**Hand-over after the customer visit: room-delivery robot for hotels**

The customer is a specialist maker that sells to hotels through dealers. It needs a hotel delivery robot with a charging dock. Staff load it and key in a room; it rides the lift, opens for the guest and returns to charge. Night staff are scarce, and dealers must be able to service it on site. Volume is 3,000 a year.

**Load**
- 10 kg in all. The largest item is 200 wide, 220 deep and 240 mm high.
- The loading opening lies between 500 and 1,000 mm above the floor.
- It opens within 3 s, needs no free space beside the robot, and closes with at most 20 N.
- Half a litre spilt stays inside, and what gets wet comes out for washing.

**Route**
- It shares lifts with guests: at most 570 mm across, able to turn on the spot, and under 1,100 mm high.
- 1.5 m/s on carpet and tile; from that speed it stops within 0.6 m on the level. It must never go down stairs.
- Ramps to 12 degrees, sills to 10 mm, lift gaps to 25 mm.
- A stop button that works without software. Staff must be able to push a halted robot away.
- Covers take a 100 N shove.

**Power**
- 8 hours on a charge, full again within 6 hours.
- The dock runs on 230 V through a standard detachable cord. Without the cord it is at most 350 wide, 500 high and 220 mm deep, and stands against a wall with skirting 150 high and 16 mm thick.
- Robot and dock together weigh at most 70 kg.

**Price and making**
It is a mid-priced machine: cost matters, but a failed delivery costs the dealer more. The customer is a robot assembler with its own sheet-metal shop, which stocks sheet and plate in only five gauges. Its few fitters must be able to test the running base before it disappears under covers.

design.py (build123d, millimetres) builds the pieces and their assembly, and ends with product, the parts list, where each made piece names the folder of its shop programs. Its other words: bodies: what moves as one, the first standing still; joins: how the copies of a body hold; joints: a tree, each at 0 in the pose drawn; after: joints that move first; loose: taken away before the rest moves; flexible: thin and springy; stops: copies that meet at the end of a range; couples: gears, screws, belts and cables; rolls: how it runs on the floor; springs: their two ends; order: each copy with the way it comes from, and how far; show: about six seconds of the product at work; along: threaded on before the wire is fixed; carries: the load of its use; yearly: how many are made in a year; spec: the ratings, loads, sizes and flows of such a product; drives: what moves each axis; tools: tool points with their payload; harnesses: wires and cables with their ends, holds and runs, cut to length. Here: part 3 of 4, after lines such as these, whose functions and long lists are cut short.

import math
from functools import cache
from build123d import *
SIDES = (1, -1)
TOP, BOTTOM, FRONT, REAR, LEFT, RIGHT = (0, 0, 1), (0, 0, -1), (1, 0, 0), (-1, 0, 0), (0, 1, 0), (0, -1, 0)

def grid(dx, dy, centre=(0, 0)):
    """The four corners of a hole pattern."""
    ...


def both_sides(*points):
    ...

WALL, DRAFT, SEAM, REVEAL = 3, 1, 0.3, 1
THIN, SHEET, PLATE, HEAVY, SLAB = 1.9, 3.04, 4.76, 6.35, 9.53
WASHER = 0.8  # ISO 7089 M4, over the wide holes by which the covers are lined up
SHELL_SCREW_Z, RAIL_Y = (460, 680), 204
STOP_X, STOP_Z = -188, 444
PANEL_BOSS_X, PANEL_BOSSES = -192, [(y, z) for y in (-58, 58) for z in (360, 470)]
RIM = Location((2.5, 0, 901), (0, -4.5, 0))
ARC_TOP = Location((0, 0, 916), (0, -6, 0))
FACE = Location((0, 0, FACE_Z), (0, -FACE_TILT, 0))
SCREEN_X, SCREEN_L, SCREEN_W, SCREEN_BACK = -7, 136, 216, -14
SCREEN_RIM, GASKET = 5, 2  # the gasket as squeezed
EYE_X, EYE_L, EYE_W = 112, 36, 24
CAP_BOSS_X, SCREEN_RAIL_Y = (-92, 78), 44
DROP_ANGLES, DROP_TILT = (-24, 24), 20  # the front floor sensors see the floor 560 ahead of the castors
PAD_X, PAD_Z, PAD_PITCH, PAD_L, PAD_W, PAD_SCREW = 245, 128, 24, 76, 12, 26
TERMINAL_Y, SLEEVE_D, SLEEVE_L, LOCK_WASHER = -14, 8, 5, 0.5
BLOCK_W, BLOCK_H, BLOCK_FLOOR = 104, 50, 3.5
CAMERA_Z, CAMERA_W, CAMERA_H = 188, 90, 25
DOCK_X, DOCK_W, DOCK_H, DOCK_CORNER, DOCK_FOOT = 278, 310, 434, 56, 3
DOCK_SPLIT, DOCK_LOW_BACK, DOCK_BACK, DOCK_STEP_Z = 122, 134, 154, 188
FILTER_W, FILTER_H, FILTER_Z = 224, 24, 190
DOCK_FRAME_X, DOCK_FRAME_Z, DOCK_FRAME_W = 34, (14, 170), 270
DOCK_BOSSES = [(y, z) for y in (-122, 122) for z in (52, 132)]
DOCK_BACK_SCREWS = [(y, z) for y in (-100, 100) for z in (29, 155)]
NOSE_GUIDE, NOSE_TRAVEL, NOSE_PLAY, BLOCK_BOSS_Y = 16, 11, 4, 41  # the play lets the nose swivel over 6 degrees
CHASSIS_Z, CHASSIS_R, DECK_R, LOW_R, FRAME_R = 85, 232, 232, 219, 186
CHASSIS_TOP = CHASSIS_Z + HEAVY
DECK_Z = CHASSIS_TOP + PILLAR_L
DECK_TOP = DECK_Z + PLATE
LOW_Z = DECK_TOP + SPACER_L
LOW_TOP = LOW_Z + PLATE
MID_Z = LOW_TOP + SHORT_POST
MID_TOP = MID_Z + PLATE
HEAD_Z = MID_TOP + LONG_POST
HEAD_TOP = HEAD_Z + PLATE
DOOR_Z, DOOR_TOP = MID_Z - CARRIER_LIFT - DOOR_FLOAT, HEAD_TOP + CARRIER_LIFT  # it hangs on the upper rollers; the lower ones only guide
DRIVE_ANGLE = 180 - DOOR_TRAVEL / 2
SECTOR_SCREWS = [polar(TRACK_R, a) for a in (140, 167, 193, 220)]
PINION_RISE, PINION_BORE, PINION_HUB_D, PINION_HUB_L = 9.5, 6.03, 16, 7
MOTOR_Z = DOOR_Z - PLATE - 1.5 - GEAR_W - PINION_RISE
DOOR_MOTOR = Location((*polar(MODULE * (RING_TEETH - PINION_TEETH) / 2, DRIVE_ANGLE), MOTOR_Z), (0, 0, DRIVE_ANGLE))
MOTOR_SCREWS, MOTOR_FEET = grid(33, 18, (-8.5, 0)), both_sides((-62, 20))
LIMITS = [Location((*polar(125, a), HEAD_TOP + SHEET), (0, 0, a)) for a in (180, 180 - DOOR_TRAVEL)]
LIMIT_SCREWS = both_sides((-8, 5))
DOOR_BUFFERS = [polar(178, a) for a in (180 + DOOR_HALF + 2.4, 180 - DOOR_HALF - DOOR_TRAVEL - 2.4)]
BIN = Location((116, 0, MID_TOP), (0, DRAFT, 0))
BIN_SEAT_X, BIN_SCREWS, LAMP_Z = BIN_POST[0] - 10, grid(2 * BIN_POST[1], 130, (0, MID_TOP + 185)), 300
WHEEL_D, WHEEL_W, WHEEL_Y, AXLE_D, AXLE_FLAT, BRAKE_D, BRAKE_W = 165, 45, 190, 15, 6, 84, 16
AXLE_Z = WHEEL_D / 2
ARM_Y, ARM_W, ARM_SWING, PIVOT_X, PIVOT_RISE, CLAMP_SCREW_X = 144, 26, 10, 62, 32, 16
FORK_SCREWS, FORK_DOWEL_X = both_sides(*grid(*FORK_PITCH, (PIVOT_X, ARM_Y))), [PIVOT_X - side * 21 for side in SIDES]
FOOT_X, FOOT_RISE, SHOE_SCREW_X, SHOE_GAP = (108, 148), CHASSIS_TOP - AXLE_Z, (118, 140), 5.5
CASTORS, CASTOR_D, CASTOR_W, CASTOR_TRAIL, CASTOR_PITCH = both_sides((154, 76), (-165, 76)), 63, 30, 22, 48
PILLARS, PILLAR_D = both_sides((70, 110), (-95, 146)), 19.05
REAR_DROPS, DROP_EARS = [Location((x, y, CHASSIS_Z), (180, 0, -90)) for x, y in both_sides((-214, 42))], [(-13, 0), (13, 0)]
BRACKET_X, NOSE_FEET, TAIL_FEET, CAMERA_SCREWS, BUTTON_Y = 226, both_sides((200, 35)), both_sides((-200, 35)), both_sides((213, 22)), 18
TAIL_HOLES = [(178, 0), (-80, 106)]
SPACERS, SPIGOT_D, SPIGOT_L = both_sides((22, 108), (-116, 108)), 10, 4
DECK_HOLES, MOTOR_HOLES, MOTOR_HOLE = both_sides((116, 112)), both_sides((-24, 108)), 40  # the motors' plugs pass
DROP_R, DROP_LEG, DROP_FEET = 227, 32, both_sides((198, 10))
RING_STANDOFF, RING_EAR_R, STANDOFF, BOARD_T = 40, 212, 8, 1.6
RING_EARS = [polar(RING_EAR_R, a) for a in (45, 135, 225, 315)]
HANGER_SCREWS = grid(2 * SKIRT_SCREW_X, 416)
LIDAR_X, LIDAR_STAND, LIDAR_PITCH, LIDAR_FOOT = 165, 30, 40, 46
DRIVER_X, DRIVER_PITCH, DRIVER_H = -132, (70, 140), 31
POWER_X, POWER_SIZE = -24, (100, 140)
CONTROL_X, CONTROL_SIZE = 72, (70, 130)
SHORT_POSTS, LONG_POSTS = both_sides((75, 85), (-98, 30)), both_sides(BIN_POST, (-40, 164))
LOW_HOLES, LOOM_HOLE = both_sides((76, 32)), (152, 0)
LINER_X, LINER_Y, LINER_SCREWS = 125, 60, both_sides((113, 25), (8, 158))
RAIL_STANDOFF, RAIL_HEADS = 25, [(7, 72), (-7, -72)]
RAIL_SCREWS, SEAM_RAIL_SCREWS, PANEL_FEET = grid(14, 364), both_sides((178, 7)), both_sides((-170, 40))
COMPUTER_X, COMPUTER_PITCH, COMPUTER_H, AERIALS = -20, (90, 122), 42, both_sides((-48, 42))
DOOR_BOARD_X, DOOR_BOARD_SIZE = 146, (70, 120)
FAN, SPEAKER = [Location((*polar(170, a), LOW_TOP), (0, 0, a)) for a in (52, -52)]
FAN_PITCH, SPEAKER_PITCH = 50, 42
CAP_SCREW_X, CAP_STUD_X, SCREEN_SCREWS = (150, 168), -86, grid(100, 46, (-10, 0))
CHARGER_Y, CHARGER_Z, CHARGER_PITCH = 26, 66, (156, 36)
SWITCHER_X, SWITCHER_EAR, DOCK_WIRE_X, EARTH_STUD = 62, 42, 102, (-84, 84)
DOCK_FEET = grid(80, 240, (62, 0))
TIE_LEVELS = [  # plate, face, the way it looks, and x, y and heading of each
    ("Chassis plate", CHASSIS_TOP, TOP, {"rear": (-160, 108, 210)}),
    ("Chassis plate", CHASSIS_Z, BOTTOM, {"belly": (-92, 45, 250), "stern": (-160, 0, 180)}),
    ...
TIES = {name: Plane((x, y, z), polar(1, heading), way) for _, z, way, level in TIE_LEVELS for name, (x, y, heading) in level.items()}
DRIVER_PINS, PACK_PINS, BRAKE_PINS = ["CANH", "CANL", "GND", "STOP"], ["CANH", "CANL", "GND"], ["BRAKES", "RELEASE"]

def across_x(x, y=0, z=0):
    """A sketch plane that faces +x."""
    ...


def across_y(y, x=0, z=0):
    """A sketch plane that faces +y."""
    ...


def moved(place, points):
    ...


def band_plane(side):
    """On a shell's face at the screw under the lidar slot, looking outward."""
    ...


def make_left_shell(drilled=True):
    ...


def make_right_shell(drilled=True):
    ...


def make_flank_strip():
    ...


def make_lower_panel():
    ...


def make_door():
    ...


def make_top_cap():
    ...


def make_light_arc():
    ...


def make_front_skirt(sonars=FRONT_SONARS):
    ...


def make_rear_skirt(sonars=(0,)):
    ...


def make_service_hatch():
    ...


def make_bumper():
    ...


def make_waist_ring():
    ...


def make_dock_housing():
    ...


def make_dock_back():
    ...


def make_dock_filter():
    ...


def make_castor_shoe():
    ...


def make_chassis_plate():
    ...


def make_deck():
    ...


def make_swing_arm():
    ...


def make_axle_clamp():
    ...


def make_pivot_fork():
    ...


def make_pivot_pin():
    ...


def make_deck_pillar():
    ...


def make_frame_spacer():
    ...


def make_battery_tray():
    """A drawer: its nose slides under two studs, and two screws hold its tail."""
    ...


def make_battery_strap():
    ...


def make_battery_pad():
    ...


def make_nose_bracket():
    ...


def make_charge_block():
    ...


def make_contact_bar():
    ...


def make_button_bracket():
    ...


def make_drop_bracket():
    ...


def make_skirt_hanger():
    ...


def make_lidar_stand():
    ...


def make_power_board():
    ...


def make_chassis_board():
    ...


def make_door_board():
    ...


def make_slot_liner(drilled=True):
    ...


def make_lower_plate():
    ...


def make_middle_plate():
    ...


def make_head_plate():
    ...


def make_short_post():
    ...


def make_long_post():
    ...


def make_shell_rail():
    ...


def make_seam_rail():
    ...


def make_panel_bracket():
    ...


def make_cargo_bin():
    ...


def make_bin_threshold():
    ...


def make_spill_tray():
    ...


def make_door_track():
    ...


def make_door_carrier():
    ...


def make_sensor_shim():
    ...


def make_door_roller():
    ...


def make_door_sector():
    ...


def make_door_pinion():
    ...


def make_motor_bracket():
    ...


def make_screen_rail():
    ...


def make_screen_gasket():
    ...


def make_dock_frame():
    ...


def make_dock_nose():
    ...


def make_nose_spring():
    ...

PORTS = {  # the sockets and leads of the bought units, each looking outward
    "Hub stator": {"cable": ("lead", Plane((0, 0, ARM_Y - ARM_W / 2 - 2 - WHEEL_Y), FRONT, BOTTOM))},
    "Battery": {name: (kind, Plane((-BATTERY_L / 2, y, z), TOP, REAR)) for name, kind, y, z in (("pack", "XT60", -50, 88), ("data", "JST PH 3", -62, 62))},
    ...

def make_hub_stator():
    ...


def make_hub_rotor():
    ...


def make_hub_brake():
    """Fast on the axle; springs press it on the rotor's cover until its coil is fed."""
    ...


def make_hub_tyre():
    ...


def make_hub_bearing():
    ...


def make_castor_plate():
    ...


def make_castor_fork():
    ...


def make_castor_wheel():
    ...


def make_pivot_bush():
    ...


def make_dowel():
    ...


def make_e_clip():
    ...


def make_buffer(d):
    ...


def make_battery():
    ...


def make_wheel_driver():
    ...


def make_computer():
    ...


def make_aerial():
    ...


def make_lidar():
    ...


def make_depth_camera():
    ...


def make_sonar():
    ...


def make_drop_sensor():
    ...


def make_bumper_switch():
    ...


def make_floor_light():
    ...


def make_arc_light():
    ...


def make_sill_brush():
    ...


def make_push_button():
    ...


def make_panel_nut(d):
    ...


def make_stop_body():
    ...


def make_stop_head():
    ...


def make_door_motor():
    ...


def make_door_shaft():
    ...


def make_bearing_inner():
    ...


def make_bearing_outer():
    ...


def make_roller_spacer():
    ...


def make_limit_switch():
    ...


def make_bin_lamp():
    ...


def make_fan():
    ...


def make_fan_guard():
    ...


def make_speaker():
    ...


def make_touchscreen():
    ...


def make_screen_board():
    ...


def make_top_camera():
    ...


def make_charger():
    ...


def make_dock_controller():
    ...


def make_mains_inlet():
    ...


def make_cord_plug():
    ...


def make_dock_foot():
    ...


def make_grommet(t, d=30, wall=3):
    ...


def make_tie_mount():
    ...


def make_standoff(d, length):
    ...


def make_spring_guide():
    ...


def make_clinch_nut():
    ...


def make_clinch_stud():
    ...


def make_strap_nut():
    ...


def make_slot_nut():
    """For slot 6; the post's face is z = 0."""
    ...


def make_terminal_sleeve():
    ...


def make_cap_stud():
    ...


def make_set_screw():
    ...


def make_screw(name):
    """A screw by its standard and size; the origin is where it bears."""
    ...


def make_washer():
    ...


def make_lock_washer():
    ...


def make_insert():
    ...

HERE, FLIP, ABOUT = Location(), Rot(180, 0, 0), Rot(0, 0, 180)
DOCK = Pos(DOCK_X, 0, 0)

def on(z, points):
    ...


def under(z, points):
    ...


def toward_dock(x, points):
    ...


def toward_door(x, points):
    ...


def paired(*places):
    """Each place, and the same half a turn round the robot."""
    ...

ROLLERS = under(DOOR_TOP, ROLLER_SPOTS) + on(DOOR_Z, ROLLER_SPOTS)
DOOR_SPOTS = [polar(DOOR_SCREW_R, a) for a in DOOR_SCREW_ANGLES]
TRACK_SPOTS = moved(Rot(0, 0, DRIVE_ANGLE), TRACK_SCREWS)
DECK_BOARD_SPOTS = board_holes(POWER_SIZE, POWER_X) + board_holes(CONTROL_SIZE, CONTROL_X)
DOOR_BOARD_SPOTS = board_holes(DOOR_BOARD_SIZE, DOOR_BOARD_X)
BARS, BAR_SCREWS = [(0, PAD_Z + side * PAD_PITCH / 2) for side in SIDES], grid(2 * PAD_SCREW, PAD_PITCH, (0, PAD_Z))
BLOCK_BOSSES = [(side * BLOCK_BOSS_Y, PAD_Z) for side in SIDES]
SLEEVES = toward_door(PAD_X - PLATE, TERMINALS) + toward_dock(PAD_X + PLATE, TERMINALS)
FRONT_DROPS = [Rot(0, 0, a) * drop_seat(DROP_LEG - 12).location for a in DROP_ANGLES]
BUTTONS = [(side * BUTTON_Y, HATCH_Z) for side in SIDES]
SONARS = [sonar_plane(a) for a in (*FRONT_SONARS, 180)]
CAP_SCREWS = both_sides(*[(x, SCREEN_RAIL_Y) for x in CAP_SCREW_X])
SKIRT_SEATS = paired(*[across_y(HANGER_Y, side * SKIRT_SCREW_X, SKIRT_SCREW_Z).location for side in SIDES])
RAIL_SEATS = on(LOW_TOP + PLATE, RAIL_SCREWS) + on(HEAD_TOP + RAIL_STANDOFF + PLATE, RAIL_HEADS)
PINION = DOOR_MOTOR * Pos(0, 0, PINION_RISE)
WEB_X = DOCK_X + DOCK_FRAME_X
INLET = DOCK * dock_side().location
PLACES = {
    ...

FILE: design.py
    "Depth camera": [Pos(CAMERA_SCREWS[0][0], 0, CAMERA_Z - CAMERA_H / 2)],
    "Button bracket": [ABOUT],
    "Push button": toward_door(-BRACKET_X, BUTTONS),
    "Button nut": toward_door(THIN - BRACKET_X, BUTTONS) + [face.offset(-WALL - 0.2).location * Rot(0, 0, 90) for face in SONARS],
    "Deck": [Pos(0, 0, DECK_Z)],
    "Chassis grommet": on(CHASSIS_Z, TAIL_HOLES),
    "Motor grommet": on(DECK_Z, MOTOR_HOLES),
    "Dock grommet": toward_dock(WEB_X, [(0, PAD_Z)]) + under(DOCK_FRAME_Z[1], [(DOCK_X + DOCK_WIRE_X, 0)]),
    "Tie mount": [plane.location for plane in TIES.values()],
    "Clinch nut": [place * Pos(0, 0, -THIN) * FLIP for place in SKIRT_SEATS] + on(HEAD_TOP + THIN, CAP_SCREWS) + toward_door(WEB_X, [EARTH_STUD]),
    "Skirt hanger": paired(HERE),
    "Wheel driver": [Pos(DRIVER_X, 0, DECK_TOP)],
    "Board standoff": on(DECK_TOP, DECK_BOARD_SPOTS) + on(LOW_TOP, DOOR_BOARD_SPOTS),
    "Power board": [Pos(POWER_X, 0, DECK_TOP + STANDOFF)],
    "Chassis board": [Pos(CONTROL_X, 0, DECK_TOP + STANDOFF)],
    "Lidar stand": [Pos(LIDAR_X, 0, DECK_TOP)],
    "Lidar": [Pos(LIDAR_X, 0, DECK_TOP + LIDAR_STAND)],
    "Ring standoff": on(DECK_TOP, RING_EARS),
    "Waist ring": paired(HERE),
    "Frame spacer": on(DECK_TOP, SPACERS),
    "Lower plate": [Pos(0, 0, LOW_Z)],
    "Slot liner": [HERE],
    "Short post": on(LOW_TOP, SHORT_POSTS),
    "Middle plate": [Pos(0, 0, MID_Z)],
    "Long post": on(MID_TOP, LONG_POSTS),
    "Head plate": [Pos(0, 0, HEAD_Z)],
    "Frame grommet": on(LOW_Z, LOW_HOLES) + on(MID_Z, [LOOM_HOLE]) + on(HEAD_Z, [LOOM_HOLE]) + on(DECK_Z, DECK_HOLES),
    "Computer": [Pos(COMPUTER_X, 0, LOW_TOP)],
    "Aerial": on(LOW_TOP + COMPUTER_H, moved(Pos(COMPUTER_X, 0), AERIALS)),
    "Door board": [Pos(DOOR_BOARD_X, 0, LOW_TOP + STANDOFF)],
    "Fan": [FAN],
    "Fan guard": [FAN * Pos(0, 0, 15)],
    "Speaker": [SPEAKER],
    "Cargo bin": [BIN],
    "Bin threshold": [BIN],
    "Sill brush": [HERE],
    "Slot nut": toward_door(BIN_SEAT_X, BIN_SCREWS),
    "Bin lamp": [BIN * place for place in toward_door(-WALL, [(0, LAMP_Z)])],
    "Spill tray": [Pos(0, 0, MID_TOP + WALL)],
    "Door track": [Location((0, 0, z), (0, 0, DRIVE_ANGLE)) * turn for z, turn in ((HEAD_TOP, HERE), (MID_Z, FLIP))],
    "Door carrier": [Pos(0, 0, DOOR_TOP), Pos(0, 0, DOOR_Z - PLATE)],
    "Door roller": ROLLERS,
    "Roller spacer": ROLLERS,
    "Bearing inner": [place * Pos(0, 0, 2) for place in ROLLERS],
    "Bearing outer": [place * Pos(0, 0, 2) for place in ROLLERS],
    "Door": [HERE],
    "Insert": on(DOOR_TOP, DOOR_SPOTS) + under(DOOR_Z, DOOR_SPOTS) + [band_plane(side).offset(-WALL).location for side in SIDES],
    "Door sector": [Pos(0, 0, DOOR_Z - PLATE)],
    "Motor bracket": [DOOR_MOTOR],
    "Door motor": [DOOR_MOTOR],
    "Door shaft": [DOOR_MOTOR],
    "Door pinion": [PINION],
    "Set screw": [PINION * across_x(7.5, 0, -PINION_HUB_L / 2).location],
    "Sensor shim": [place * Pos(0, 0, -SHEET) for place in LIMITS],
    "Limit switch": LIMITS,
    "Door buffer": on(HEAD_TOP, DOOR_BUFFERS),
    "Rail standoff": on(HEAD_TOP, RAIL_HEADS),
    "Cap stud": on(HEAD_TOP, both_sides((CAP_STUD_X, SCREEN_RAIL_Y))),
    "Top cap": [FACE],
    "Light arc": [RIM],
    "Arc light": [ARC_TOP * Pos(-7, 0, 0)],
    "Touchscreen": [FACE * Pos(SCREEN_X, 0, 0)],
    "Screen gasket": [FACE * Pos(SCREEN_X, 0, -WALL - GASKET)],
    "Screen board": [FACE * Pos(SCREEN_X, 0, 0)],
    "Top camera": [FACE * Pos(EYE_X, 0, 0)],
    "Screen rail": on(0, both_sides((0, SCREEN_RAIL_Y))),
    "Lower panel": [HERE],
    "Panel bracket": [HERE],
    "Stop body": toward_door(STOP_X, [(0, STOP_Z)]),
    "Stop head": toward_door(STOP_X, [(0, STOP_Z)]),
    "Panel nut": toward_door(STOP_X + WALL, [(0, STOP_Z)]) + [BIN * place for place in toward_door(0, [(0, LAMP_Z)])],
    "Shell rail": paired(HERE),
    "Seam rail": [HERE],
    "Washer": RAIL_SEATS,
    "Left shell": [HERE],
    "Right shell": [HERE],
    "Flank strip": paired(HERE),
    "Front skirt": [HERE],
    "Rear skirt": [ABOUT],
    "Front sonar": [face.location for face in SONARS[:-1]],
    "Rear sonar": [SONARS[-1].location],
    "Bumper switch": paired(HERE),
    "Bumper": paired(HERE),
    "Service hatch": [ABOUT],
    "Dock housing": [DOCK],
    "Dock back": [DOCK],
    "Dock filter": toward_dock(DOCK_X, [(0, FILTER_Z)]),
    "Dock frame": [DOCK],
    "Dock nose": toward_door(WEB_X - NOSE_TRAVEL, [(0, PAD_Z)]),
    "Spring guide": toward_door(WEB_X, BLOCK_BOSSES),
    "Nose spring": toward_door(WEB_X, BLOCK_BOSSES),
    "Lock washer": toward_dock(WEB_X + SHEET, [EARTH_STUD]) + [place * Pos(0, 0, SLEEVE_L) for place in SLEEVES],
    "Charger": toward_dock(WEB_X + SHEET, [(CHARGER_Y, CHARGER_Z)]),
    "Dock controller": [DOCK * Pos(SWITCHER_X, 0, DOCK_FRAME_Z[1])],
    "Mains inlet": [INLET],
    "Cord plug": [INLET * Pos(0, -13.5, 3)],
    "Dock foot": on(DOCK_FOOT, moved(DOCK, DOCK_FEET)),
}

# Screws that hold metal to metal are set with medium thread locker. None goes near plastics, which it cracks: there the screws have a
# nylon patch, and on the covers a flange (ISO 7380-2), with 0.4 N m for M4 (11 MPa at most). Earth and terminal screws are dry, on lock washers.
SCREWS = {  # what they hold: their size, and where they bear
    **{f"castor {k}": ("ISO7380 M6x8", under(CHASSIS_Z - 2, grid(CASTOR_PITCH, CASTOR_PITCH, c))) for k, c in enumerate(CASTORS, 1)},
    "left shoe": ("ISO4762 M6x16", under(CHASSIS_Z, [(x, ARM_Y) for x in SHOE_SCREW_X])),
    "right shoe": ("ISO4762 M6x16", under(CHASSIS_Z, [(x, -ARM_Y) for x in SHOE_SCREW_X])),
    "forks": ("ISO7380 M6x10", on(CHASSIS_TOP + SHEET, FORK_SCREWS)),
    "left clamp": ("ISO4762 M6x20", under(AXLE_Z - AXLE_FLAT - SLAB, [(side * CLAMP_SCREW_X, ARM_Y) for side in SIDES])),
    "right clamp": ("ISO4762 M6x20", under(AXLE_Z - AXLE_FLAT - SLAB, [(side * CLAMP_SCREW_X, -ARM_Y) for side in SIDES])),
    "pillars": ("ISO4762 M6x16", under(CHASSIS_Z, PILLARS)),
    "deck": ("ISO4762 M6x16", on(DECK_TOP, PILLARS)),
    "spacers": ("ISO7380-2 M6x16", under(DECK_Z, SPACERS)),
    "frame": ("ISO4762 M6x16", on(LOW_TOP, SPACERS)),
    "short post feet": ("ISO10642 M5x16", under(LOW_Z, SHORT_POSTS)),
    "short post heads": ("ISO10642 M5x16", on(MID_TOP, SHORT_POSTS)),
    "long post feet": ("ISO10642 M5x16", under(MID_Z, LONG_POSTS)),
    "long post heads": ("ISO10642 M5x16", on(HEAD_TOP, LONG_POSTS)),
    "nose bracket": ("ISO4762 M4x8", on(CHASSIS_TOP + SHEET, NOSE_FEET)),
    "battery": ("ISO7380 M4x10", on(CHASSIS_TOP + 2 * THIN, TAIL_FEET)),
    "seam rail": ("ISO7380 M4x10", on(HEAD_TOP + PLATE, SEAM_RAIL_SCREWS) + under(MID_Z - PLATE, SEAM_RAIL_SCREWS)),
    "pad terminals": ("ISO7380 M4x10", [place * Pos(0, 0, SLEEVE_L + LOCK_WASHER) for place in SLEEVES[:2]]),
    "electrode terminals": ("ISO7380 M4x10", [place * Pos(0, 0, SLEEVE_L + LOCK_WASHER) for place in SLEEVES[2:]]),
    "drop brackets": ("ISO7380 M4x6", under(DECK_Z - THIN, [p for a in DROP_ANGLES for p in moved(Rot(0, 0, a), DROP_FEET)])),
    **{f"drop sensor {k}": ("ISO7380 M3x6", [place * ear for ear in on(2, DROP_EARS)]) for k, place in enumerate(FRONT_DROPS + REAR_DROPS, 1)},
    "hangers": ("ISO7380 M4x6", under(DECK_Z - THIN, HANGER_SCREWS)),
    "computer": ("ISO4762 M4x8", on(LOW_TOP + 3, grid(*COMPUTER_PITCH, (COMPUTER_X, 0)))),
    "rails": ("ISO7380 M4x10", [place * Pos(0, 0, WASHER) for place in RAIL_SEATS]),
    "panel": ("ISO7380-2 M4x10", under(LOW_Z, PANEL_FEET)),
    "cap": ("ISO7380 M4x10", under(HEAD_Z, CAP_SCREWS)),
    "earth": ("ISO4762 M4x8", toward_dock(WEB_X + SHEET + 0.5, [EARTH_STUD])),
    "ring": ("ISO7380-2 M4x8", on(DECK_TOP + RING_STANDOFF + WALL, RING_EARS)),
    "fan": ("ISO4762 M4x20", on(LOW_TOP + 16, moved(FAN, grid(FAN_PITCH, FAN_PITCH)))),
    "driver": ("ISO7380 M4x8", on(DECK_TOP + 3, grid(*DRIVER_PITCH, (DRIVER_X, 0)))),
    "lidar stand": ("ISO7380 M4x6", on(DECK_TOP + THIN, both_sides((LIDAR_X, LIDAR_FOOT)))),
    "motor bracket": ("ISO7380 M4x6", under(MID_Z - THIN, moved(DOOR_MOTOR, MOTOR_FEET))),
    "shells": ("ISO7380-2 M4x8", paired(*[across_y(RAIL_Y + WALL, z=z).location for z in SHELL_SCREW_Z])),
    "skirts": ("ISO7380-2 M4x8", [place * Pos(0, 0, WALL) for place in SKIRT_SEATS]),
    "liner": ("ISO7380-2 M4x8", under(LOW_Z - WALL, LINER_SCREWS)),
    "bin": ("ISO7380-2 M4x8", toward_door(BIN_SEAT_X - WALL, BIN_SCREWS)),
    "charger": ("ISO7380 M3x6", toward_dock(WEB_X + SHEET + 3, grid(*CHARGER_PITCH, (CHARGER_Y, CHARGER_Z)))),
    "dock controller": ("ISO7380 M3x6", on(DOCK_FRAME_Z[1] + 3, both_sides((DOCK_X + SWITCHER_X, SWITCHER_EAR)))),
    "dock back": ("ISO7380-2 M3x8", toward_dock(DOCK_X + DOCK_LOW_BACK, DOCK_BACK_SCREWS)),
    "rollers": ("ISO7380 M4x12", [place * Pos(0, 0, 7) for place in ROLLERS]),
    "pads": ("ISO7380 M3x8", toward_door(PAD_X - PLATE - BLOCK_FLOOR, BAR_SCREWS)),
    "electrodes": ("ISO7380 M3x8", toward_dock(PAD_X + PLATE + BLOCK_FLOOR, BAR_SCREWS)),
    "camera": ("ISO7380 M3x8", under(CAMERA_Z - CAMERA_H / 2 - SHEET, CAMERA_SCREWS)),
    "lidar": ("ISO7380 M3x6", under(DECK_TOP + LIDAR_STAND - THIN, grid(LIDAR_PITCH, LIDAR_PITCH, (LIDAR_X, 0)))),
    "deck boards": ("ISO7380 M3x6", on(DECK_TOP + STANDOFF + BOARD_T, DECK_BOARD_SPOTS)),
    "door board": ("ISO7380 M3x6", on(LOW_TOP + STANDOFF + BOARD_T, DOOR_BOARD_SPOTS)),
    "screen board": ("ISO7380 M3x6", [FACE * Pos(SCREEN_X, 0, 0) * place for place in under(SCREEN_BACK - BOARD_T, SCREEN_SCREWS)]),
    "speaker": ("ISO7380 M3x6", on(LOW_TOP + 2, moved(SPEAKER, grid(SPEAKER_PITCH, SPEAKER_PITCH)))),
    "upper track": ("ISO7380 M3x6", on(HEAD_TOP + 2.5, TRACK_SPOTS)),
    "lower track": ("ISO7380 M3x6", under(MID_Z - 2.5, TRACK_SPOTS)),
    "door top": ("ISO7380 M3x8", on(DOOR_TOP + PLATE, DOOR_SPOTS)),
    "door foot": ("ISO7380 M3x8", under(DOOR_Z - PLATE, DOOR_SPOTS)),
    "sector": ("ISO7380 M3x8", under(DOOR_Z - PLATE - WALL, SECTOR_SCREWS)),
    "door motor": ("ISO7380 M3x6", on(MOTOR_Z + THIN, moved(DOOR_MOTOR, MOTOR_SCREWS))),
    "band": ("ISO7380-2 M3x8", [band_plane(side).location for side in SIDES]),
    "limits": ("ISO7380 M3x14", on(HEAD_TOP + SHEET + 6, [p for place in LIMITS for p in moved(place, LIMIT_SCREWS)])),
    "block": ("TAPPING 3.5x13", toward_door(BRACKET_X - SHEET, BLOCK_BOSSES)),
    "panel bosses": ("TAPPING 3.5x13", toward_dock(PANEL_BOSS_X + PLATE, PANEL_BOSSES)),
    "cap bosses": ("TAPPING 3.5x9.5", [FACE * place for place in under(SCREEN_BACK - THIN, both_sides(*[(x, SCREEN_RAIL_Y) for x in CAP_BOSS_X]))]),
    "dock frame": ("TAPPING 3.5x13", toward_dock(WEB_X + SHEET, DOCK_BOSSES)),
}

HELD_BY = {}  # what they hold: the names of their copies
for held, (screw_size, screw_places) in SCREWS.items():
    screw_row = PLACES.setdefault(f"Screw {screw_size}", [])
    HELD_BY[held] = [f"Screw {screw_size}-{len(screw_row) + k + 1}" for k in range(len(screw_places))]
    screw_row += screw_places


if __name__ == "__main__":
    castor_plate = make_castor_plate()
    castor_fork = make_castor_fork()
    castor_wheel = make_castor_wheel()
    castor_shoe = make_castor_shoe()
    fork_dowel = make_dowel()
    pivot_fork = make_pivot_fork()
    pivot_pin = make_pivot_pin()
    e_clip = make_e_clip()
    pivot_bush = make_pivot_bush()
    swing_arm = make_swing_arm()
    axle_clamp = make_axle_clamp()
    hub_stator = make_hub_stator()
    hub_rotor = make_hub_rotor()
    hub_brake = make_hub_brake()
    hub_tyre = make_hub_tyre()
    hub_bearing = make_hub_bearing()
    buffer_standoff = make_standoff(4, RING_STANDOFF)
    arm_buffer = make_buffer(15)
    deck_pillar = make_deck_pillar()
    tray_stud = make_cap_stud()
    strap_stud = make_clinch_stud()
    strap_nut = make_strap_nut()
    drop_sensor = make_drop_sensor()
    drop_bracket = make_drop_bracket()
    floor_light = make_floor_light()
    contact_bar = make_contact_bar()
    terminal_sleeve = make_terminal_sleeve()
    push_button = make_push_button()
    button_nut = make_panel_nut(16)
    chassis_grommet = make_grommet(HEAVY, 18)
    motor_grommet = make_grommet(PLATE, MOTOR_HOLE, 4)
    dock_grommet = make_grommet(SHEET)
    tie_mount = make_tie_mount()
    clinch_nut = make_clinch_nut()
    skirt_hanger = make_skirt_hanger()
    board_standoff = make_standoff(3, STANDOFF)
    ring_standoff = make_standoff(4, RING_STANDOFF)
    waist_ring = make_waist_ring()
    frame_spacer = make_frame_spacer()
    short_post = make_short_post()
    long_post = make_long_post()
    slot_nut = make_slot_nut()
    frame_grommet = make_grommet(PLATE)
    aerial = make_aerial()
    door_track = make_door_track()
    door_carrier = make_door_carrier()
    door_roller = make_door_roller()
    roller_spacer = make_roller_spacer()
    bearing_inner = make_bearing_inner()
    bearing_outer = make_bearing_outer()
    insert = make_insert()
    sensor_shim = make_sensor_shim()
    limit_switch = make_limit_switch()
    door_buffer = make_buffer(15)

    rail_standoff = make_standoff(4, RAIL_STANDOFF)
    cap_stud = make_cap_stud()
    screen_rail = make_screen_rail()
    panel_nut = make_panel_nut(22)
    shell_rail = make_shell_rail()
    washer = make_washer()
    flank_strip = make_flank_strip()
    front_sonar = make_sonar()
    bumper_switch = make_bumper_switch()
    bumper = make_bumper()
    spring_guide = make_spring_guide()
    nose_spring = make_nose_spring()
    lock_washer = make_lock_washer()
    dock_foot = make_dock_foot()
    screw_iso7380_m6x8 = make_screw("ISO7380 M6x8")
    screw_iso7380_m6x10 = make_screw("ISO7380 M6x10")
    screw_iso7380_2_m3x8 = make_screw("ISO7380-2 M3x8")
    screw_iso7380_2_m4x8 = make_screw("ISO7380-2 M4x8")
    screw_iso7380_2_m4x10 = make_screw("ISO7380-2 M4x10")
    screw_iso7380_2_m6x16 = make_screw("ISO7380-2 M6x16")
    screw_iso4762_m6x20 = make_screw("ISO4762 M6x20")
    screw_iso4762_m6x16 = make_screw("ISO4762 M6x16")
    screw_iso10642_m5x16 = make_screw("ISO10642 M5x16")
    screw_iso4762_m4x8 = make_screw("ISO4762 M4x8")
    screw_iso7380_m4x6 = make_screw("ISO7380 M4x6")
    screw_iso7380_m4x10 = make_screw("ISO7380 M4x10")
    screw_iso4762_m4x20 = make_screw("ISO4762 M4x20")
    screw_iso7380_m4x8 = make_screw("ISO7380 M4x8")
    screw_iso7380_m3x6 = make_screw("ISO7380 M3x6")
    screw_iso7380_m4x12 = make_screw("ISO7380 M4x12")
    screw_iso7380_m3x8 = make_screw("ISO7380 M3x8")
    screw_iso7380_m3x14 = make_screw("ISO7380 M3x14")
    screw_tapping_3_5x13 = make_screw("TAPPING 3.5x13")
    screw_tapping_3_5x9_5 = make_screw("TAPPING 3.5x9.5")
    assembly = Compound(children=[
        PLACES["Chassis plate"][0] * make_chassis_plate(),  # Chassis plate-1
        *[place * castor_plate for place in PLACES["Castor plate"]],  # Castor plate
        *[place * castor_fork for place in PLACES["Castor fork"]],  # Castor fork
        *[place * castor_wheel for place in PLACES["Castor wheel"]],  # Castor wheel
        *[place * castor_shoe for place in PLACES["Castor shoe"]],  # Castor shoe
        *[place * fork_dowel for place in PLACES["Fork dowel"]],  # Fork dowel
        *[place * pivot_fork for place in PLACES["Pivot fork"]],  # Pivot fork
        *[place * pivot_pin for place in PLACES["Pivot pin"]],  # Pivot pin
        *[place * e_clip for place in PLACES["E-clip"]],  # E-clip
        *[place * pivot_bush for place in PLACES["Pivot bush"]],  # Pivot bush
        *[place * swing_arm for place in PLACES["Swing arm"]],  # Swing arm
        *[place * axle_clamp for place in PLACES["Axle clamp"]],  # Axle clamp
        *[place * hub_stator for place in PLACES["Hub stator"]],  # Hub stator
        *[place * hub_rotor for place in PLACES["Hub rotor"]],  # Hub rotor
        *[place * hub_brake for place in PLACES["Hub brake"]],  # Hub brake
        *[place * hub_tyre for place in PLACES["Hub tyre"]],  # Hub tyre
        *[place * hub_bearing for place in PLACES["Hub bearing"]],  # Hub bearing
        *[place * buffer_standoff for place in PLACES["Buffer standoff"]],  # Buffer standoff
        *[place * arm_buffer for place in PLACES["Arm buffer"]],  # Arm buffer
        *[place * deck_pillar for place in PLACES["Deck pillar"]],  # Deck pillar
        *[place * tray_stud for place in PLACES["Tray stud"]],  # Tray stud
        *[place * strap_stud for place in PLACES["Strap stud"]],  # Strap stud
        *[place * strap_nut for place in PLACES["Strap nut"]],  # Strap nut
        PLACES["Battery tray"][0] * make_battery_tray(),  # Battery tray-1
        PLACES["Battery"][0] * make_battery(),  # Battery-1
        PLACES["Battery pad"][0] * make_battery_pad(),  # Battery pad-1
        PLACES["Battery strap"][0] * make_battery_strap(),  # Battery strap-1
        *[place * drop_sensor for place in PLACES["Drop sensor"]],  # Drop sensor
        *[place * drop_bracket for place in PLACES["Drop bracket"]],  # Drop bracket
        *[place * floor_light for place in PLACES["Floor light"]],  # Floor light
        PLACES["Nose bracket"][0] * make_nose_bracket(),  # Nose bracket-1
        PLACES["Charge block"][0] * make_charge_block(),  # Charge block-1
        *[place * contact_bar for place in PLACES["Contact bar"]],  # Contact bar
        *[place * terminal_sleeve for place in PLACES["Terminal sleeve"]],  # Terminal sleeve
        PLACES["Depth camera"][0] * make_depth_camera(),  # Depth camera-1
        PLACES["Button bracket"][0] * make_button_bracket(),  # Button bracket-1
        *[place * push_button for place in PLACES["Push button"]],  # Push button
        *[place * button_nut for place in PLACES["Button nut"]],  # Button nut
        PLACES["Deck"][0] * make_deck(),  # Deck-1
        *[place * chassis_grommet for place in PLACES["Chassis grommet"]],  # Chassis grommet
        *[place * motor_grommet for place in PLACES["Motor grommet"]],  # Motor grommet
        *[place * dock_grommet for place in PLACES["Dock grommet"]],  # Dock grommet
        *[place * tie_mount for place in PLACES["Tie mount"]],  # Tie mount
        *[place * clinch_nut for place in PLACES["Clinch nut"]],  # Clinch nut
        *[place * skirt_hanger for place in PLACES["Skirt hanger"]],  # Skirt hanger
        PLACES["Wheel driver"][0] * make_wheel_driver(),  # Wheel driver-1
        *[place * board_standoff for place in PLACES["Board standoff"]],  # Board standoff
        PLACES["Power board"][0] * make_power_board(),  # Power board-1
        PLACES["Chassis board"][0] * make_chassis_board(),  # Chassis board-1
        PLACES["Lidar stand"][0] * make_lidar_stand(),  # Lidar stand-1
        PLACES["Lidar"][0] * make_lidar(),  # Lidar-1
        *[place * ring_standoff for place in PLACES["Ring standoff"]],  # Ring standoff
        *[place * waist_ring for place in PLACES["Waist ring"]],  # Waist ring
        *[place * frame_spacer for place in PLACES["Frame spacer"]],  # Frame spacer
        PLACES["Lower plate"][0] * make_lower_plate(),  # Lower plate-1
        PLACES["Slot liner"][0] * make_slot_liner(),  # Slot liner-1
        *[place * short_post for place in PLACES["Short post"]],  # Short post
        PLACES["Middle plate"][0] * make_middle_plate(),  # Middle plate-1
        *[place * long_post for place in PLACES["Long post"]],  # Long post
        *[place * slot_nut for place in PLACES["Slot nut"]],  # Slot nut
        PLACES["Head plate"][0] * make_head_plate(),  # Head plate-1
        *[place * frame_grommet for place in PLACES["Frame grommet"]],  # Frame grommet
        PLACES["Computer"][0] * make_computer(),  # Computer-1
        *[place * aerial for place in PLACES["Aerial"]],  # Aerial
        PLACES["Door board"][0] * make_door_board(),  # Door board-1
        PLACES["Fan"][0] * make_fan(),  # Fan-1
        PLACES["Fan guard"][0] * make_fan_guard(),  # Fan guard-1
        PLACES["Speaker"][0] * make_speaker(),  # Speaker-1
        PLACES["Cargo bin"][0] * make_cargo_bin(),  # Cargo bin-1
        PLACES["Bin threshold"][0] * make_bin_threshold(),  # Bin threshold-1
        PLACES["Sill brush"][0] * make_sill_brush(),  # Sill brush-1
        PLACES["Bin lamp"][0] * make_bin_lamp(),  # Bin lamp-1
        PLACES["Spill tray"][0] * make_spill_tray(),  # Spill tray-1
        *[place * door_track for place in PLACES["Door track"]],  # Door track
        *[place * door_carrier for place in PLACES["Door carrier"]],  # Door carrier
        *[place * door_roller for place in PLACES["Door roller"]],  # Door roller
        *[place * roller_spacer for place in PLACES["Roller spacer"]],  # Roller spacer
        *[place * bearing_inner for place in PLACES["Bearing inner"]],  # Bearing inner
        *[place * bearing_outer for place in PLACES["Bearing outer"]],  # Bearing outer
        PLACES["Door"][0] * make_door(),  # Door-1
        *[place * insert for place in PLACES["Insert"]],  # Insert
        PLACES["Door sector"][0] * make_door_sector(),  # Door sector-1
        PLACES["Motor bracket"][0] * make_motor_bracket(),  # Motor bracket-1
        PLACES["Door motor"][0] * make_door_motor(),  # Door motor-1
        PLACES["Door shaft"][0] * make_door_shaft(),  # Door shaft-1
        PLACES["Door pinion"][0] * make_door_pinion(),  # Door pinion-1
        PLACES["Set screw"][0] * make_set_screw(),  # Set screw-1
        *[place * sensor_shim for place in PLACES["Sensor shim"]],  # Sensor shim
        *[place * limit_switch for place in PLACES["Limit switch"]],  # Limit switch
        *[place * door_buffer for place in PLACES["Door buffer"]],  # Door buffer
        *[place * rail_standoff for place in PLACES["Rail standoff"]],  # Rail standoff
        *[place * cap_stud for place in PLACES["Cap stud"]],  # Cap stud
        PLACES["Top cap"][0] * make_top_cap(),  # Top cap-1
        PLACES["Light arc"][0] * make_light_arc(),  # Light arc-1
        PLACES["Arc light"][0] * make_arc_light(),  # Arc light-1
        PLACES["Touchscreen"][0] * make_touchscreen(),  # Touchscreen-1
        PLACES["Screen gasket"][0] * make_screen_gasket(),  # Screen gasket-1
        PLACES["Screen board"][0] * make_screen_board(),  # Screen board-1
        PLACES["Top camera"][0] * make_top_camera(),  # Top camera-1
        *[place * screen_rail for place in PLACES["Screen rail"]],  # Screen rail
        PLACES["Lower panel"][0] * make_lower_panel(),  # Lower panel-1
        PLACES["Panel bracket"][0] * make_panel_bracket(),  # Panel bracket-1
        PLACES["Stop body"][0] * make_stop_body(),  # Stop body-1
        PLACES["Stop head"][0] * make_stop_head(),  # Stop head-1
        *[place * panel_nut for place in PLACES["Panel nut"]],  # Panel nut
        *[place * shell_rail for place in PLACES["Shell rail"]],  # Shell rail
        PLACES["Seam rail"][0] * make_seam_rail(),  # Seam rail-1
        *[place * washer for place in PLACES["Washer"]],  # Washer
        PLACES["Left shell"][0] * make_left_shell(),  # Left shell-1
        PLACES["Right shell"][0] * make_right_shell(),  # Right shell-1
        *[place * flank_strip for place in PLACES["Flank strip"]],  # Flank strip
        PLACES["Front skirt"][0] * make_front_skirt(),  # Front skirt-1
        PLACES["Rear skirt"][0] * make_rear_skirt(),  # Rear skirt-1
        *[place * front_sonar for place in PLACES["Front sonar"]],  # Front sonar
        PLACES["Rear sonar"][0] * make_sonar(),  # Rear sonar-1
        *[place * bumper_switch for place in PLACES["Bumper switch"]],  # Bumper switch
        *[place * bumper for place in PLACES["Bumper"]],  # Bumper
        PLACES["Service hatch"][0] * make_service_hatch(),  # Service hatch-1
        PLACES["Dock housing"][0] * make_dock_housing(),  # Dock housing-1
        PLACES["Dock back"][0] * make_dock_back(),  # Dock back-1
        PLACES["Dock filter"][0] * make_dock_filter(),  # Dock filter-1
        PLACES["Dock frame"][0] * make_dock_frame(),  # Dock frame-1
        PLACES["Dock nose"][0] * make_dock_nose(),  # Dock nose-1
        *[place * spring_guide for place in PLACES["Spring guide"]],  # Spring guide
        *[place * nose_spring for place in PLACES["Nose spring"]],  # Nose spring
        *[place * lock_washer for place in PLACES["Lock washer"]],  # Lock washer
        PLACES["Charger"][0] * make_charger(),  # Charger-1
        PLACES["Dock controller"][0] * make_dock_controller(),  # Dock controller-1
        PLACES["Mains inlet"][0] * make_mains_inlet(),  # Mains inlet-1
        PLACES["Cord plug"][0] * make_cord_plug(),  # Cord plug-1
        *[place * dock_foot for place in PLACES["Dock foot"]],  # Dock foot
        *[place * screw_iso7380_m6x8 for place in PLACES["Screw ISO7380 M6x8"]],  # Screw ISO7380 M6x8
        *[place * screw_iso7380_m6x10 for place in PLACES["Screw ISO7380 M6x10"]],  # Screw ISO7380 M6x10
        *[place * screw_iso7380_2_m3x8 for place in PLACES["Screw ISO7380-2 M3x8"]],  # Screw ISO7380-2 M3x8
        *[place * screw_iso7380_2_m4x8 for place in PLACES["Screw ISO7380-2 M4x8"]],  # Screw ISO7380-2 M4x8
        *[place * screw_iso7380_2_m4x10 for place in PLACES["Screw ISO7380-2 M4x10"]],  # Screw ISO7380-2 M4x10
        *[place * screw_iso7380_2_m6x16 for place in PLACES["Screw ISO7380-2 M6x16"]],  # Screw ISO7380-2 M6x16
        *[place * screw_iso4762_m6x20 for place in PLACES["Screw ISO4762 M6x20"]],  # Screw ISO4762 M6x20
        *[place * screw_iso4762_m6x16 for place in PLACES["Screw ISO4762 M6x16"]],  # Screw ISO4762 M6x16
        *[place * screw_iso10642_m5x16 for place in PLACES["Screw ISO10642 M5x16"]],  # Screw ISO10642 M5x16
        *[place * screw_iso4762_m4x8 for place in PLACES["Screw ISO4762 M4x8"]],  # Screw ISO4762 M4x8
        *[place * screw_iso7380_m4x6 for place in PLACES["Screw ISO7380 M4x6"]],  # Screw ISO7380 M4x6
        *[place * screw_iso7380_m4x10 for place in PLACES["Screw ISO7380 M4x10"]],  # Screw ISO7380 M4x10
        *[place * screw_iso4762_m4x20 for place in PLACES["Screw ISO4762 M4x20"]],  # Screw ISO4762 M4x20
        *[place * screw_iso7380_m4x8 for place in PLACES["Screw ISO7380 M4x8"]],  # Screw ISO7380 M4x8
        *[place * screw_iso7380_m3x6 for place in PLACES["Screw ISO7380 M3x6"]],  # Screw ISO7380 M3x6
        *[place * screw_iso7380_m4x12 for place in PLACES["Screw ISO7380 M4x12"]],  # Screw ISO7380 M4x12
        *[place * screw_iso7380_m3x8 for place in PLACES["Screw ISO7380 M3x8"]],  # Screw ISO7380 M3x8
        *[place * screw_iso7380_m3x14 for place in PLACES["Screw ISO7380 M3x14"]],  # Screw ISO7380 M3x14
        *[place * screw_tapping_3_5x13 for place in PLACES["Screw TAPPING 3.5x13"]],  # Screw TAPPING 3.5x13
        *[place * screw_tapping_3_5x9_5 for place in PLACES["Screw TAPPING 3.5x9.5"]],  # Screw TAPPING 3.5x9.5
    ])


# ---------------------------------------------------------------- the product

def made(name, material, finish, **words):
    return {name: {"folder": name.lower().replace(" ", "_"), "material": material, "finish": finish, **words}}


def bought(name, what, material, finish, grams, threads=(), **words):
    return {name: {"bought": what, "material": material, "finish": finish, "grams": grams, **({"threads": list(threads)} if threads else {}), **words}}


def thread(male, d, z0, z1, points=((0, 0),), pitch=None):
    return [{"male": male, "d": d, "pitch": pitch or {3: 0.5, 4: 0.7, 6: 1}[d], "from": [x, y, z0], "to": [x, y, z1]} for x, y in points]


def screw_piece(size):
    if not size.startswith("ISO7380-2"):
        return {"bought": size}
    d, length = (int(v) for v in size.split("M")[1].split("x"))
    return {"bought": f"flanged button head screw M{d} x {length}, ISO 7380-2, with nylon patch", "material": "steel", "finish": "blackened steel", "threads": thread(True, d, 0, -length)}


def every(*names):
    return [f"{name}-{k + 1}" for name in names for k in range(len(PLACES[name]))]


def nth(k, *names):
    return [f"{name}-{k}" for name in names]


def put(copies, way=None, travel=40):
    step = {"put": [copies] if isinstance(copies, str) else list(copies)}
    return {**step, "from": [round(v, 4) for v in way], "travel": travel} if way else step


def screw_in(held):
    """Steps that drive a set of screws, one for each way that they point."""
    ways = {}
    for copy, place in zip(HELD_BY[held], SCREWS[held][1]):
        ways.setdefault(tuple(round(v, 4) + 0 for v in Plane(place).z_dir), []).append(copy)
    return [put(copies, way, 25) for way, copies in ways.items()]


def aside(name, steps, way, travel):
    """A group that is built on the bench and then put on."""
    return [{"group": name, "steps": steps}, put(f"@{name}", way, travel)]


UNDER_FACE = tuple(-Plane(FACE).z_dir)
WHITE, BLACK, ZINC = "#f3f1ec plastic", "black plastic", "zinc steel"
HUB = "hub motor 6.5 inch, brushless, 24 V 200 W, 6.5 N m, 4096-count encoder, with spring-applied brake 24 V 10 W, 6.2 N m"
CASTOR = "swivel castor, top plate 60 x 60, 63 x 30 polyurethane, flat tread 26, fork 36 wide, 50 kg"
WORM = "self-locking worm gear motor JGY-370, 24 V, 60 rpm, 0.28 N m, with Hall encoder"
STOP = "emergency stop button 22 mm, low 30 mm head, twist release, 1 NC"
BUTTON = "panel push button 16 mm, latching, 36 V 2 A"
STUD = "low-head shoulder screw M4, shoulder 6 x 2.5, head 11"
HUB_PIECES = ("Hub stator", "Hub rotor", "Hub brake", "Hub tyre")
WHEELS = ((1, "left", 1), (2, "right", -1))
FOUR, TRIP = (1, 2, 3, 4), 450
MOUNTS = {z: [f"Tie mount-{list(TIES).index(name) + 1}" for name in level] for _, z, _, level in TIE_LEVELS}
CLINCHED = {"Skirt hanger-1": (1, 2), "Skirt hanger-2": (3, 4), "Screen rail-1": (5, 7), "Screen rail-2": (6, 8), "Dock frame-1": (9,)}
NOSE = ["Dock nose-1", *every("Contact bar")[2:], *every("Terminal sleeve")[2:], *every("Lock washer")[3:], *HELD_BY["electrodes"], *HELD_BY["electrode terminals"]]
DOCK_COPIES = [*every("Dock housing", "Dock back", "Dock filter", "Dock frame", "Nose spring", "Spring guide", "Charger", "Dock controller", "Mains inlet", "Cord plug", "Dock foot"),
               *every("Dock grommet"), "Clinch nut-9", "Lock washer-1", *[copy for held in ("earth", "charger", "dock controller", "dock back", "dock frame") for copy in HELD_BY[held]]]


def castor_steps(k):
    return [put(nth(k, "Castor plate", "Castor fork", "Castor wheel"), BOTTOM), *screw_in(f"castor {k}")]


def rocker_steps(k, name, side):
    return [*aside(f"{name} rocker", [put(f"Swing arm-{k}"), put(f"Pivot bush-{2 * k - 1}", LEFT), put(f"Pivot bush-{2 * k}", RIGHT)], TOP, 80),
            put(f"Pivot pin-{k}", (0, side, 0), 60), put([f"E-clip-{2 * k - 1}", f"E-clip-{2 * k}"], FRONT, 60),
            put([*nth(k, *HUB_PIECES), f"Hub bearing-{2 * k - 1}", f"Hub bearing-{2 * k}"], (0, side, 0), 110), put(f"Axle clamp-{k}", BOTTOM, 90), *screw_in(f"{name} clamp"),
            *aside(f"{name} shoe", [put(f"Castor shoe-{k}"), *castor_steps(k)], BOTTOM, 100), *screw_in(f"{name} shoe")]


def drop_steps(k):
    return [put(f"Drop sensor-{k}", tuple(Plane(PLACES["Drop sensor"][k - 1]).z_dir)), *screw_in(f"drop sensor {k}")]


def contact_steps(first, kind, way):
    """Two bars go onto their cup from one side, their terminals from the other."""
    pair, back = (first, first + 1), tuple(-Vector(way))
    return [put([f"Contact bar-{k}" for k in pair], way), *screw_in(f"{kind}s"), put([f"Terminal sleeve-{k}" for k in pair], back, 60),
            put([f"Lock washer-{k + 1}" for k in pair], back, 60), *screw_in(f"{kind} terminals")]


def carrier_steps(k, way):
    steps = [put(f"Door carrier-{k}")]
    for n in (2 * k - 1, 2 * k):
        steps += [put(f"Roller spacer-{n}", way), *aside(f"roller {n}", [put(nth(n, "Bearing inner", "Bearing outer")), put(f"Door roller-{n}", way)], way, 30), put(HELD_BY["rollers"][n - 1], way)]
    return steps


def skirt_steps(k, skirt, sonars, first_nut, way):
    steps = [put(f"{skirt}-1")]
    for nut, (copy, place) in enumerate(zip(every(sonars), PLACES[sonars]), first_nut):
        steps += [put(copy, tuple(Plane(place).z_dir)), put(f"Button nut-{nut}", tuple(-Plane(place).z_dir))]
    return aside(skirt.lower(), [*steps, put(f"Bumper switch-{k}", way, 260), put(f"Bumper-{k}", way, 260)], way, 300)


def clinch(sheet):
    """Steps that press a sheet piece's nuts in."""
    return [put(sheet), put([f"Clinch nut-{k}" for k in CLINCHED[sheet]], tuple(Plane(PLACES["Clinch nut"][CLINCHED[sheet][0] - 1]).z_dir), 20)]


ORDER = [
    put("Chassis plate-1"),
    *castor_steps(3), *castor_steps(4), *drop_steps(3), *drop_steps(4), put(MOUNTS[CHASSIS_Z], BOTTOM),
    put(["Arm buffer-3", "Arm buffer-4"], TOP), put(every("Fork dowel", "Tray stud", "Chassis grommet") + MOUNTS[CHASSIS_TOP], TOP), put("Floor light-1", FRONT, 150), put("Floor light-2", REAR, 150),
    put(every("Pivot fork"), TOP), *screw_in("forks"), *[step for wheel in WHEELS for step in rocker_steps(*wheel)],
    put(every("Deck pillar"), TOP, 100), *screw_in("pillars"),
    *aside("charging nose", [put("Charge block-1"), *contact_steps(1, "pad", FRONT), put("Nose bracket-1", REAR), *screw_in("block"),
                             put("Depth camera-1", TOP), *screw_in("camera")], TOP, 150), *screw_in("nose bracket"),
    *aside("deck", [put("Deck-1"), put(every("Frame grommet")[4:] + every("Motor grommet"), TOP), put(every("Buffer standoff") + MOUNTS[DECK_Z], BOTTOM), put(["Arm buffer-1", "Arm buffer-2"], BOTTOM),
                    *[step for k in (1, 2) for step in aside(f"hanger {k}", clinch(f"Skirt hanger-{k}"), BOTTOM, 100)], *screw_in("hangers"),
                    put(every("Drop bracket"), BOTTOM), *screw_in("drop brackets"), *drop_steps(1), *drop_steps(2)], TOP, 150), *screw_in("deck"),
    *aside("battery", [put("Battery tray-1"), put(every("Strap stud"), BOTTOM, 20), put("Battery-1", TOP),
                       *aside("strap", [put("Battery strap-1"), put("Battery pad-1", BOTTOM, 130)], TOP, 150), put(every("Strap nut"), TOP)], REAR, 420),
    *aside("buttons", [put("Button bracket-1"), put(every("Push button"), REAR), put(every("Button nut")[:2], FRONT)], REAR, 60), put(HELD_BY["battery"], TOP, 140),
    put("Wheel driver-1", TOP, 120), *screw_in("driver"), put(every("Board standoff")[:8] + every("Ring standoff") + MOUNTS[DECK_TOP], TOP, 120),
    put(every("Power board", "Chassis board"), TOP, 120), *screw_in("deck boards"),
    *aside("lidar", [put("Lidar stand-1"), put("Lidar-1", TOP), *screw_in("lidar")], TOP, 120), *screw_in("lidar stand"),
    put("Waist ring-1", TOP, 100), put("Waist ring-2", TOP, 100), *screw_in("ring"),
    *aside("upper frame", [
        put("Middle plate-1"), put("Frame grommet-3", TOP), put(every("Long post"), TOP), *screw_in("long post feet"), put(every("Short post"), BOTTOM), *screw_in("short post heads"),
        put(every("Slot nut")[1::2], TOP, 300), put(every("Slot nut")[::2], TOP, 160),
        *aside("bin", [put("Cargo bin-1"), put("Bin lamp-1", tuple(-Plane(BIN).x_dir), 330), put("Panel nut-2", tuple(Plane(BIN).x_dir)),
                       put("Bin threshold-1", tuple(-Plane(BIN).x_dir), 120), put("Sill brush-1", REAR, 100)], TOP, 400),
        *screw_in("bin"), {"put": ["Spill tray-1"], "path": [[0, 0, 75], [-320, 0, 0]]},
        put("Head plate-1", TOP), *screw_in("long post heads"), put("Frame grommet-4", TOP), put("Seam rail-1", FRONT), *screw_in("seam rail"),
        put("Door track-1", TOP), *screw_in("upper track"), put("Door track-2", BOTTOM, 200), *screw_in("lower track"), put(every("Sensor shim"), TOP),
        put(every("Limit switch", "Door buffer", "Rail standoff", "Cap stud") + MOUNTS[HEAD_TOP], TOP), *screw_in("limits"),
        *aside("upper carrier", carrier_steps(1, BOTTOM), TOP, 40),
        *aside("door", [put("Door-1"), put(every("Insert")[:3], TOP), put(every("Insert")[3:6], BOTTOM)], REAR, 120), *screw_in("door top"),
        *aside("lower carrier", [*carrier_steps(2, TOP), put("Door sector-1", BOTTOM), *screw_in("sector")], BOTTOM, 200), *screw_in("door foot"),
        *aside("door drive", [put("Motor bracket-1"), put(["Door motor-1", "Door shaft-1"], BOTTOM), *screw_in("door motor"), put("Door pinion-1", TOP),
                              put("Set screw-1", tuple(Plane(PINION).x_dir))], BOTTOM, 200), *screw_in("motor bracket"),
        *aside("bay", [put("Lower plate-1"), put(["Frame grommet-1", "Frame grommet-2"], TOP), put(every("Computer", "Fan", "Speaker") + MOUNTS[LOW_TOP], TOP),
                       put(every("Frame spacer"), BOTTOM), *screw_in("frame"), *screw_in("computer"), put("Fan guard-1", TOP), *screw_in("fan"),
                       *screw_in("speaker"), put(every("Aerial") + every("Board standoff")[8:], TOP), put("Door board-1", TOP), *screw_in("door board")], BOTTOM, 120),
        *screw_in("short post feet"), put("Slot liner-1", BOTTOM), *screw_in("liner"),
        *[put(copy, tuple(band_plane(side).z_dir)) for copy, side in zip(every("Insert")[6:], SIDES)],
        *aside("panel", [put("Lower panel-1"), put(["Stop body-1", "Stop head-1"], REAR, 90), put("Panel nut-1", FRONT, 60), put("Panel bracket-1", FRONT, 60), *screw_in("panel bosses")], REAR, 100),
        *screw_in("panel")], TOP, 130), *screw_in("spacers"),
    put("Shell rail-1", LEFT, 200), put("Shell rail-2", RIGHT, 200), put(every("Washer"), TOP, 20), *screw_in("rails"),
    {"group": "cap", "steps": [put("Top cap-1"), *aside("screen", [put("Touchscreen-1"), put("Screen gasket-1", tuple(Plane(FACE).z_dir))], UNDER_FACE, 60),
                               put("Screen board-1", UNDER_FACE, 60), *screw_in("screen board"), put("Top camera-1", UNDER_FACE, 60),
                               *aside("arc", [put("Light arc-1"), put("Arc light-1", BOTTOM)], BOTTOM, 80),
                               *[step for k in (1, 2) for step in aside(f"screen rail {k}", clinch(f"Screen rail-{k}"), UNDER_FACE, 80)], *screw_in("cap bosses")]},
    {"put": ["@cap"], "path": [[-15, 0, 0], [0, 0, 100]]}, *screw_in("cap"),
    put("Left shell-1", LEFT, 300), put("Right shell-1", RIGHT, 300), *screw_in("shells"), *screw_in("band"), put("Flank strip-1", LEFT), put("Flank strip-2", RIGHT),
    *skirt_steps(1, "Front skirt", "Front sonar", 3, FRONT), *skirt_steps(2, "Rear skirt", "Rear sonar", 7, REAR), *screw_in("skirts"), put("Service hatch-1", REAR),
    *aside("dock", [put("Dock housing-1"), put("Dock filter-1", REAR), put(every("Dock foot"), BOTTOM),
                    *aside("dock nose", [put("Dock nose-1"), *contact_steps(3, "electrode", REAR)], FRONT, 180), put(every("Nose spring"), FRONT, 180),
                    *aside("dock frame", [*clinch("Dock frame-1"), put("Dock grommet-1", REAR), put("Dock grommet-2", TOP), put(every("Spring guide"), REAR), put("Charger-1", LEFT, 220), *screw_in("charger"),
                                          put("Lock washer-1", FRONT), *screw_in("earth"), put("Dock controller-1", TOP), *screw_in("dock controller")], FRONT, 150), *screw_in("dock frame"),
                    put("Mains inlet-1", tuple(Plane(INLET).z_dir), 60), put("Dock back-1", FRONT), *screw_in("dock back"), put("Cord plug-1", tuple(Plane(INLET).z_dir))], FRONT, 100),
]


# ---------------------------------------------------------------- wiring

def spot(vector):
    return [round(v, 3) + 0 for v in vector]


def port(unit, name="cable", k=1, **words):
    """The end of a harness on a bought unit."""
    kind, plane = PORTS[unit][name]
    mouth = Plane(PLACES[unit][k - 1] * plane.location)
    return {"on": f"{unit}-{k}", "by": kind, "at": spot(mouth.origin), "out": spot(mouth.z_dir), "row": spot(mouth.x_dir), **words}


def header(card, ref, **words):
    return {"board": f"{card} board-1", "ref": ref, **words}


def lug(held, k, out, sunk=0):
    """A ring terminal under one of a set of screws, or sunk under that screw's washer too."""
    size, places = SCREWS[held]
    seat = Plane(places[k]).offset(-sunk)
    return {"on": HELD_BY[held][k], "by": f"ring {size.split()[1][:2]}", "at": spot(seat.origin), "out": out, "row": spot(seat.z_dir)}


def bar_lugs(held):
    return {pole: lug(held, k, LEFT, LOCK_WASHER) for k, pole in enumerate(("plus", "minus"))}


def tied(*names, rise=7):
    return {name: {"tie": f"Tie mount-{list(TIES).index(name) + 1}", "at": spot(TIES[name].offset(rise).origin), "along": spot(TIES[name].x_dir)} for name in names}


def fanned(branches, size, amps):
    """Wires from the pins of the end "board", in turn, to the pins of each branch."""
    pins = [(net, f"{end}.{k}") for end, nets in branches.items() for k, net in enumerate(nets, 1)]
    return [[net, f"board.{k}", pin, f"{size} {COLOURS.get(net, 'white')}", amps if net in COLOURS and "CAN" not in net else min(amps, 0.3)] for k, (net, pin) in enumerate(pins, 1)]


def link(name, after, start, end, nets, size, amps, via, cover=None, holds=None):
    """A harness from one end to one other, pin to pin."""
    run = {"via": ["board", *via, "far"], **({"cover": cover} if cover else {})}
    return {"name": name, "after": after, "ends": {"board": start, "far": end}, "holds": holds or {}, "runs": [run], "wires": fanned({"far": nets}, size, amps)}


def cable(name, after, start, end, via, holds=None, **words):
    return {"name": name, "after": after, "ends": {"a": start, "b": end}, "holds": holds or {}, "runs": [["a", *via, "b"]], "cables": [{"from": "a", "to": "b", **words}]}


def motor_cable(k, name, side):
    phases = [(net, f"{colour} 1.0 mm2", 8) for net, colour in zip("UVW", ("yellow", "green", "blue"))]
    signals = [(net, colour, 0.1) for net, colour in zip(("ENCODER_SUPPLY", "ENCODER_RETURN", "A", "B", "HALL_U", "HALL_V", "HALL_W", "NTC"), ("red", "black", "white", "grey", "orange", "brown", "violet", "pink"))]
    cores = [[f"{net}{k}", str(pin), str(pin), colour, amps] for pin, (net, colour, amps) in enumerate(phases + signals, 1)]
    tie, over = f"{name} motor", {1: [[-88, 92, 240], [-72, 62, 262]], -1: [[-88, -92, 240], [-80, -48, 256]]}[side]
    rise, arch = ([[x, side * y, z] for x, y, z in way] for way in (((0, 103, 97), (4, 98, 140), (2, 108, 188), (-24, 114, 220)), ((-96, 112, 255), (-104, 88, 306))))
    return {"name": f"{name.title()} motor cable", "after": DECK_DONE, "holds": tied(tie, rise=9),
            "ends": {"hub": port("Hub stator", k=k), "driver": port("Wheel driver", name, keyed="the cable reaches only its own side"),
                     "board": header("Power", f"J{6 + k}", keyed="either brake may take either socket")},
            "runs": [{"via": ["hub", 220, *rise, tie], "cover": "braid"}, [tie, 180, *arch, "driver"], [tie, 128, *over, "board"]],
            "cables": [{"from": "hub", "to": "driver", "kind": "11x0.14 flex motor cable", "d": 6.5, "cores": cores}],
            "wires": [[net, f"board.{pin}", f"hub.{len(cores) + pin}", f"AWG24 silicone {colour}", 0.4] for pin, (net, colour) in enumerate(zip(BRAKE_PINS, ("red", "black")), 1)]}


def sonar_runs(tie, side, inner, outer):
    """From the tie to two front sonars, with slack to plug them in before the skirt goes on."""
    return [[tie, 180, [120, side * 160, 240], [150, side * 118, 245], [170, side * 80, 240], inner], [tie, 120, [105, side * 165, 258], [80, side * 165, 250], outer]]


COLOURS = {"GND": "black", "BAT": "red", "DRIVE": "red", "CHARGE": "red", "+29V": "red", "+24V": "red", "+12V": "orange", "+5V": "violet", "CANH": "yellow", "CANL": "green"}
DECK_DONE, FRAME_DONE, PACK_DONE, DOCK_DONE = HELD_BY["lidar stand"][0], HELD_BY["spacers"][0], "Flank strip-2", "Mains inlet-1"
BAY_DONE, TOWER_DONE = HELD_BY["door board"][0], HELD_BY["panel"][0]
CORD = Plane(PLACES["Cord plug"][0]).offset(40)
